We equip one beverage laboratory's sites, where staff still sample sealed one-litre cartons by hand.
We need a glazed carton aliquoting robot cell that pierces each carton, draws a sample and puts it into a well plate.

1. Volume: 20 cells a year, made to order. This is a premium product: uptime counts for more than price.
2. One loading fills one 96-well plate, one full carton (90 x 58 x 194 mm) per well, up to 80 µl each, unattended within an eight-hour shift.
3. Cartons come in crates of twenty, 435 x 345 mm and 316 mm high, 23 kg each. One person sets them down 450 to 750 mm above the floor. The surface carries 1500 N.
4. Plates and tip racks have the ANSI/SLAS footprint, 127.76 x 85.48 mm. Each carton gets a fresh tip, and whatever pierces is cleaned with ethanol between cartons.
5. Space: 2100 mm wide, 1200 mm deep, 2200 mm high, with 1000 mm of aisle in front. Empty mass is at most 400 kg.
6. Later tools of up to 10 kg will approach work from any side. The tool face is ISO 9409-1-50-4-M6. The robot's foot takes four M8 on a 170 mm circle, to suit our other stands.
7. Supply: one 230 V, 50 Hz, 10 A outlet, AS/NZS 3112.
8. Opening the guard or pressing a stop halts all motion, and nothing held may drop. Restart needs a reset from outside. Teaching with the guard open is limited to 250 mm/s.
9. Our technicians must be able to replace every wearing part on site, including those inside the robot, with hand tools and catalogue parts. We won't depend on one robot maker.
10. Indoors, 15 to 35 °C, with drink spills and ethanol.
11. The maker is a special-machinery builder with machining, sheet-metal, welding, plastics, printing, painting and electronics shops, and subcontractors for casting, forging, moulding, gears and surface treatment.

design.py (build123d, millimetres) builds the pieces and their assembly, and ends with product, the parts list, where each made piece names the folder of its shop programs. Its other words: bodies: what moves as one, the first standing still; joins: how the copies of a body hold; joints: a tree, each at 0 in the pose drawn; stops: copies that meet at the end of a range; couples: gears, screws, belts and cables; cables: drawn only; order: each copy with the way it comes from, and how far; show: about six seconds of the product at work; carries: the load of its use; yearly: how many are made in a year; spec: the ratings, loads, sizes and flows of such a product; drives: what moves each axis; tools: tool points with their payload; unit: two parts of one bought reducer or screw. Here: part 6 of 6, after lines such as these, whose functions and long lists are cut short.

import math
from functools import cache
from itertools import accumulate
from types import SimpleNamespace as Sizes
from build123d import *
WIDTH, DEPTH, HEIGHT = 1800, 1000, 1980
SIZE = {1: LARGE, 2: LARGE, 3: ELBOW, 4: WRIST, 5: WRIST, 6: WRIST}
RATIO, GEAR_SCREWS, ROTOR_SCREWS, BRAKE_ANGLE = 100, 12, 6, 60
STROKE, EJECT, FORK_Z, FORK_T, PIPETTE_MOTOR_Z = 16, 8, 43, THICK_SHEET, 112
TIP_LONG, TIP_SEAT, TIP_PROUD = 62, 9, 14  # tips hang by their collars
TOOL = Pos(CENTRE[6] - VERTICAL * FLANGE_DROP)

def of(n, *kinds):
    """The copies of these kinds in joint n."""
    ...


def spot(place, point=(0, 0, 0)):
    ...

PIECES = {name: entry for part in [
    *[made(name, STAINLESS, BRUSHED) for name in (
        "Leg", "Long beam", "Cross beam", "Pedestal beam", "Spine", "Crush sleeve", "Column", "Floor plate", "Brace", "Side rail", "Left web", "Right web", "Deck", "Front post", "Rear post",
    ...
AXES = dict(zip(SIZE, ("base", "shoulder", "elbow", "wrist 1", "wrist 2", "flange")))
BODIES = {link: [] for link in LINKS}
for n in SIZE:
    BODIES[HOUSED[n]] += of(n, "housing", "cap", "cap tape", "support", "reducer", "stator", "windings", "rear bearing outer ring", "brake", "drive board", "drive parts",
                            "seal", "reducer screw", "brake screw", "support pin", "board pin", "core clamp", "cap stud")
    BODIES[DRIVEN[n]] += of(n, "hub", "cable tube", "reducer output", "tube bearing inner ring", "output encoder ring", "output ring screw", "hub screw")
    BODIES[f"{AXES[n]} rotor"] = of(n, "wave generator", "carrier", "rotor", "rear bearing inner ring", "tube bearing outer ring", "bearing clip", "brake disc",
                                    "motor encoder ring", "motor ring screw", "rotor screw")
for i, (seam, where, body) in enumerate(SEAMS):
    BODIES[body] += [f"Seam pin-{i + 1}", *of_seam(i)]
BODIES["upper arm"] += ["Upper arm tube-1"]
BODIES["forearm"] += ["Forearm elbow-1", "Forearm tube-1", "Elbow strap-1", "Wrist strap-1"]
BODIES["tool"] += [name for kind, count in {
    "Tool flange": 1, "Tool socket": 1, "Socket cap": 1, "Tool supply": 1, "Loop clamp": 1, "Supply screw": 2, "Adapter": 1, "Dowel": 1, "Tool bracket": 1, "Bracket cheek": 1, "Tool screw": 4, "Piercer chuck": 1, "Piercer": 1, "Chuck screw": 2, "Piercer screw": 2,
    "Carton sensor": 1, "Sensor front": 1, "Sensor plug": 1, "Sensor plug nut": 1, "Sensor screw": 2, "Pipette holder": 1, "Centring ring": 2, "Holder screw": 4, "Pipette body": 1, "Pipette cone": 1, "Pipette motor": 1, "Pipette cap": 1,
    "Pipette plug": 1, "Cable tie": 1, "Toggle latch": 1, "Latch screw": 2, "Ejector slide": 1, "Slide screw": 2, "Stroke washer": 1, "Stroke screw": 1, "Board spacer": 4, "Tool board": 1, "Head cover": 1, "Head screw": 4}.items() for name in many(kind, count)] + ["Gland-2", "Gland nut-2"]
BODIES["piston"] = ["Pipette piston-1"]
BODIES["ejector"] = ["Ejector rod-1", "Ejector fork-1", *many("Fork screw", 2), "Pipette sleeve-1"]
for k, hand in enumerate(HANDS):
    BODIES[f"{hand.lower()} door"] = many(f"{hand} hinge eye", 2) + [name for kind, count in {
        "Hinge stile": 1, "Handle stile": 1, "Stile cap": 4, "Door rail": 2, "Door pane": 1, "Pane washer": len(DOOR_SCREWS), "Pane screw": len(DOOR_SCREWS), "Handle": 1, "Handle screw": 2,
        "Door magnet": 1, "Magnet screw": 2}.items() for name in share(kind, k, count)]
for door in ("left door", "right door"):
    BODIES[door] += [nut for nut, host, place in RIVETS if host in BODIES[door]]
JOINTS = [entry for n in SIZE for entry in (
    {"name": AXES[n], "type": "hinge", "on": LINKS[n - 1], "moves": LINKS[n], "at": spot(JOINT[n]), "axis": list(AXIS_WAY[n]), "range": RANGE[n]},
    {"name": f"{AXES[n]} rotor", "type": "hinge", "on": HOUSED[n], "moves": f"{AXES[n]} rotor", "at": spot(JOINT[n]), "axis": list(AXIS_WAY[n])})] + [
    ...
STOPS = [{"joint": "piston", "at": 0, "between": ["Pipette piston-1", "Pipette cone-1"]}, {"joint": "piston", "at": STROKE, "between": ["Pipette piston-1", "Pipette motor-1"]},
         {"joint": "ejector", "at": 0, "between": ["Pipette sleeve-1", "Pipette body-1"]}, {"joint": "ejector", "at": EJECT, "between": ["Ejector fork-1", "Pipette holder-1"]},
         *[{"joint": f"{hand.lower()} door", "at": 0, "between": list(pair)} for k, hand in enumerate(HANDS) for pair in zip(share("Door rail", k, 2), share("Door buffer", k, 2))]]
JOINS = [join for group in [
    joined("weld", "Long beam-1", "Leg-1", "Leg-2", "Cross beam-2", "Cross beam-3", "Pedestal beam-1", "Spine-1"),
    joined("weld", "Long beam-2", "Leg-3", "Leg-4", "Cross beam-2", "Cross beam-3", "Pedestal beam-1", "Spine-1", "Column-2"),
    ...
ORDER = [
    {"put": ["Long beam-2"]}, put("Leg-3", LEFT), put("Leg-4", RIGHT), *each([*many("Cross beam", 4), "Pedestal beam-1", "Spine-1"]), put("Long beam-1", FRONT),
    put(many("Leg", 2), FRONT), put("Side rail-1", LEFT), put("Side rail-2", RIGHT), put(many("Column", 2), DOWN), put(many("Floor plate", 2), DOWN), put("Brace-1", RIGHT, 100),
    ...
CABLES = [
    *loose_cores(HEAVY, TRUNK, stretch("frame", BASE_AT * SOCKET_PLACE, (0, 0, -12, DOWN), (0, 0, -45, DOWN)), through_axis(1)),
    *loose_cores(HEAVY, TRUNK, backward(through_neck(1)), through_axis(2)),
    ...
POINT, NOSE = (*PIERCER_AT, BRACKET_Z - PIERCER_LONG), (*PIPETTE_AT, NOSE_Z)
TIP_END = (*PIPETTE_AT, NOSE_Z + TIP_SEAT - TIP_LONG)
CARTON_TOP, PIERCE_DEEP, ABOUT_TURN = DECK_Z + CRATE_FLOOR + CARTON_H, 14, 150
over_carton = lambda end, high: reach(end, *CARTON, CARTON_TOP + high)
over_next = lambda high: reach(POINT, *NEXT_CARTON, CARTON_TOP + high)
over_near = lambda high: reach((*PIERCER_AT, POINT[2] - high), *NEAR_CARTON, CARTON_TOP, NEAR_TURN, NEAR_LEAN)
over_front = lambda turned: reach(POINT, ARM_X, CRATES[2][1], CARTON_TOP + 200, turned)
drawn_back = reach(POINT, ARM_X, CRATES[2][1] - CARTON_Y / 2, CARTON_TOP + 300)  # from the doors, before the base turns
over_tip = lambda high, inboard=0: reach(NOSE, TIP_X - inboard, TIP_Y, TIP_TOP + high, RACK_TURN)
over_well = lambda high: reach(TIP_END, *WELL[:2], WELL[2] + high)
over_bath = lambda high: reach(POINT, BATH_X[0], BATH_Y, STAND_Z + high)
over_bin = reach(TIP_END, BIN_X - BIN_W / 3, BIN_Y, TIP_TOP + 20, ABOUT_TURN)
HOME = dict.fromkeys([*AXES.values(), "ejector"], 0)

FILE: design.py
SHOW = [{"move": move, "seconds": seconds} for move, seconds in (
    (drawn_back, 0.3), (over_carton(POINT, 50) | {"wrist 2": 10}, 0.8), (over_carton(POINT, 2), 0.2), (over_carton(POINT, -PIERCE_DEEP), 0.1), (over_carton(POINT, 2), 0.1), (over_carton(POINT, 50), 0.1),  # find and pierce
    (over_bath(100), 0.4), (over_bath(14), 0.2), (over_bath(150), 0.2),  # rinse the piercer
    (over_tip(120, 150), 1), (over_tip(70), 0.25), (over_tip(2), 0.15), (over_tip(1 - TIP_SEAT), 0.1), (over_tip(2), 0.1), (over_tip(120), 0.2),  # take a tip
    (over_carton(TIP_END, 40), 0.9), (over_carton(TIP_END, -PIERCE_DEEP), 0.2), ({"piston": STROKE}, 0.8), (over_carton(TIP_END, 40), 0.15),  # draw
    (over_well(40), 0.3), (over_well(0), 0.15), ({"piston": 0}, 0.8), (over_well(90), 0.15),  # dispense
    (over_bin, 0.9), ({"ejector": EJECT}, 0.3), (drawn_back | {"ejector": 0}, 1),  # drop the tip
    (over_front(-30), 0.3), (over_next(150), 1), (over_next(2), 0.2), (over_next(-PIERCE_DEEP), 0.1), (over_next(2), 0.1), (over_next(150), 0.2), (over_front(-30), 1),  # pierce one at the left rear
    (over_near(90), 1), (over_near(2), 0.2), (over_near(-PIERCE_DEEP), 0.1), (over_near(2), 0.1), (over_near(90), 0.2), (drawn_back, 0.9), (HOME, 0.3))]  # and the one nearest the base


product = {
    "name": "Carton aliquoting robot cell",
    "yearly": 20,
    "pieces": PIECES,
    "bodies": BODIES,
    "joins": JOINS,
    "joints": JOINTS,
    "stops": STOPS,
    "couples": [{"follows": f"{AXES[n]} rotor", "drive": AXES[n], "ratio": RATIO if n < 3 else -RATIO, "between": of(n, "wave generator", "reducer output"), "unit": True} for n in SIZE],
    # Rated: the lesser of motor x ratio x 0.65 and the reducer's largest average torque. Peak: the lesser of twice that motor torque and the reducer's repeated peak.
    "drives": [*[{"joint": AXES[n], "by": of(n, "stator", "rotor"), "rated": j.rated, "peak": j.peak, "speed": j.speed, "brake": True} for n, j in SIZE.items()],
               {"joint": "piston", "by": ["Pipette motor-1", "Pipette piston-1"], "rated": 20, "peak": 30, "speed": 20},
               {"joint": "ejector", "by": ["Ejector slide-1", "Ejector rod-1"], "rated": 30, "peak": 45, "speed": 30}],
    "tools": [{"on": "Tool flange-1", "at": spot(TOOL), "payload_kg": 10}],
    "cables": CABLES,
    "order": ORDER,
    "show": SHOW,
    "carries": [{"on": ["Deck-1"], "newtons": 1500}],
    "spec": {"size": [WIDTH, None, HEIGHT], "grams": 316500, "volts": 230, "watts": 2300, "mates": [["Tool flange-1", "PCD 50"], ["Base-1", "PCD 170"]]},
}
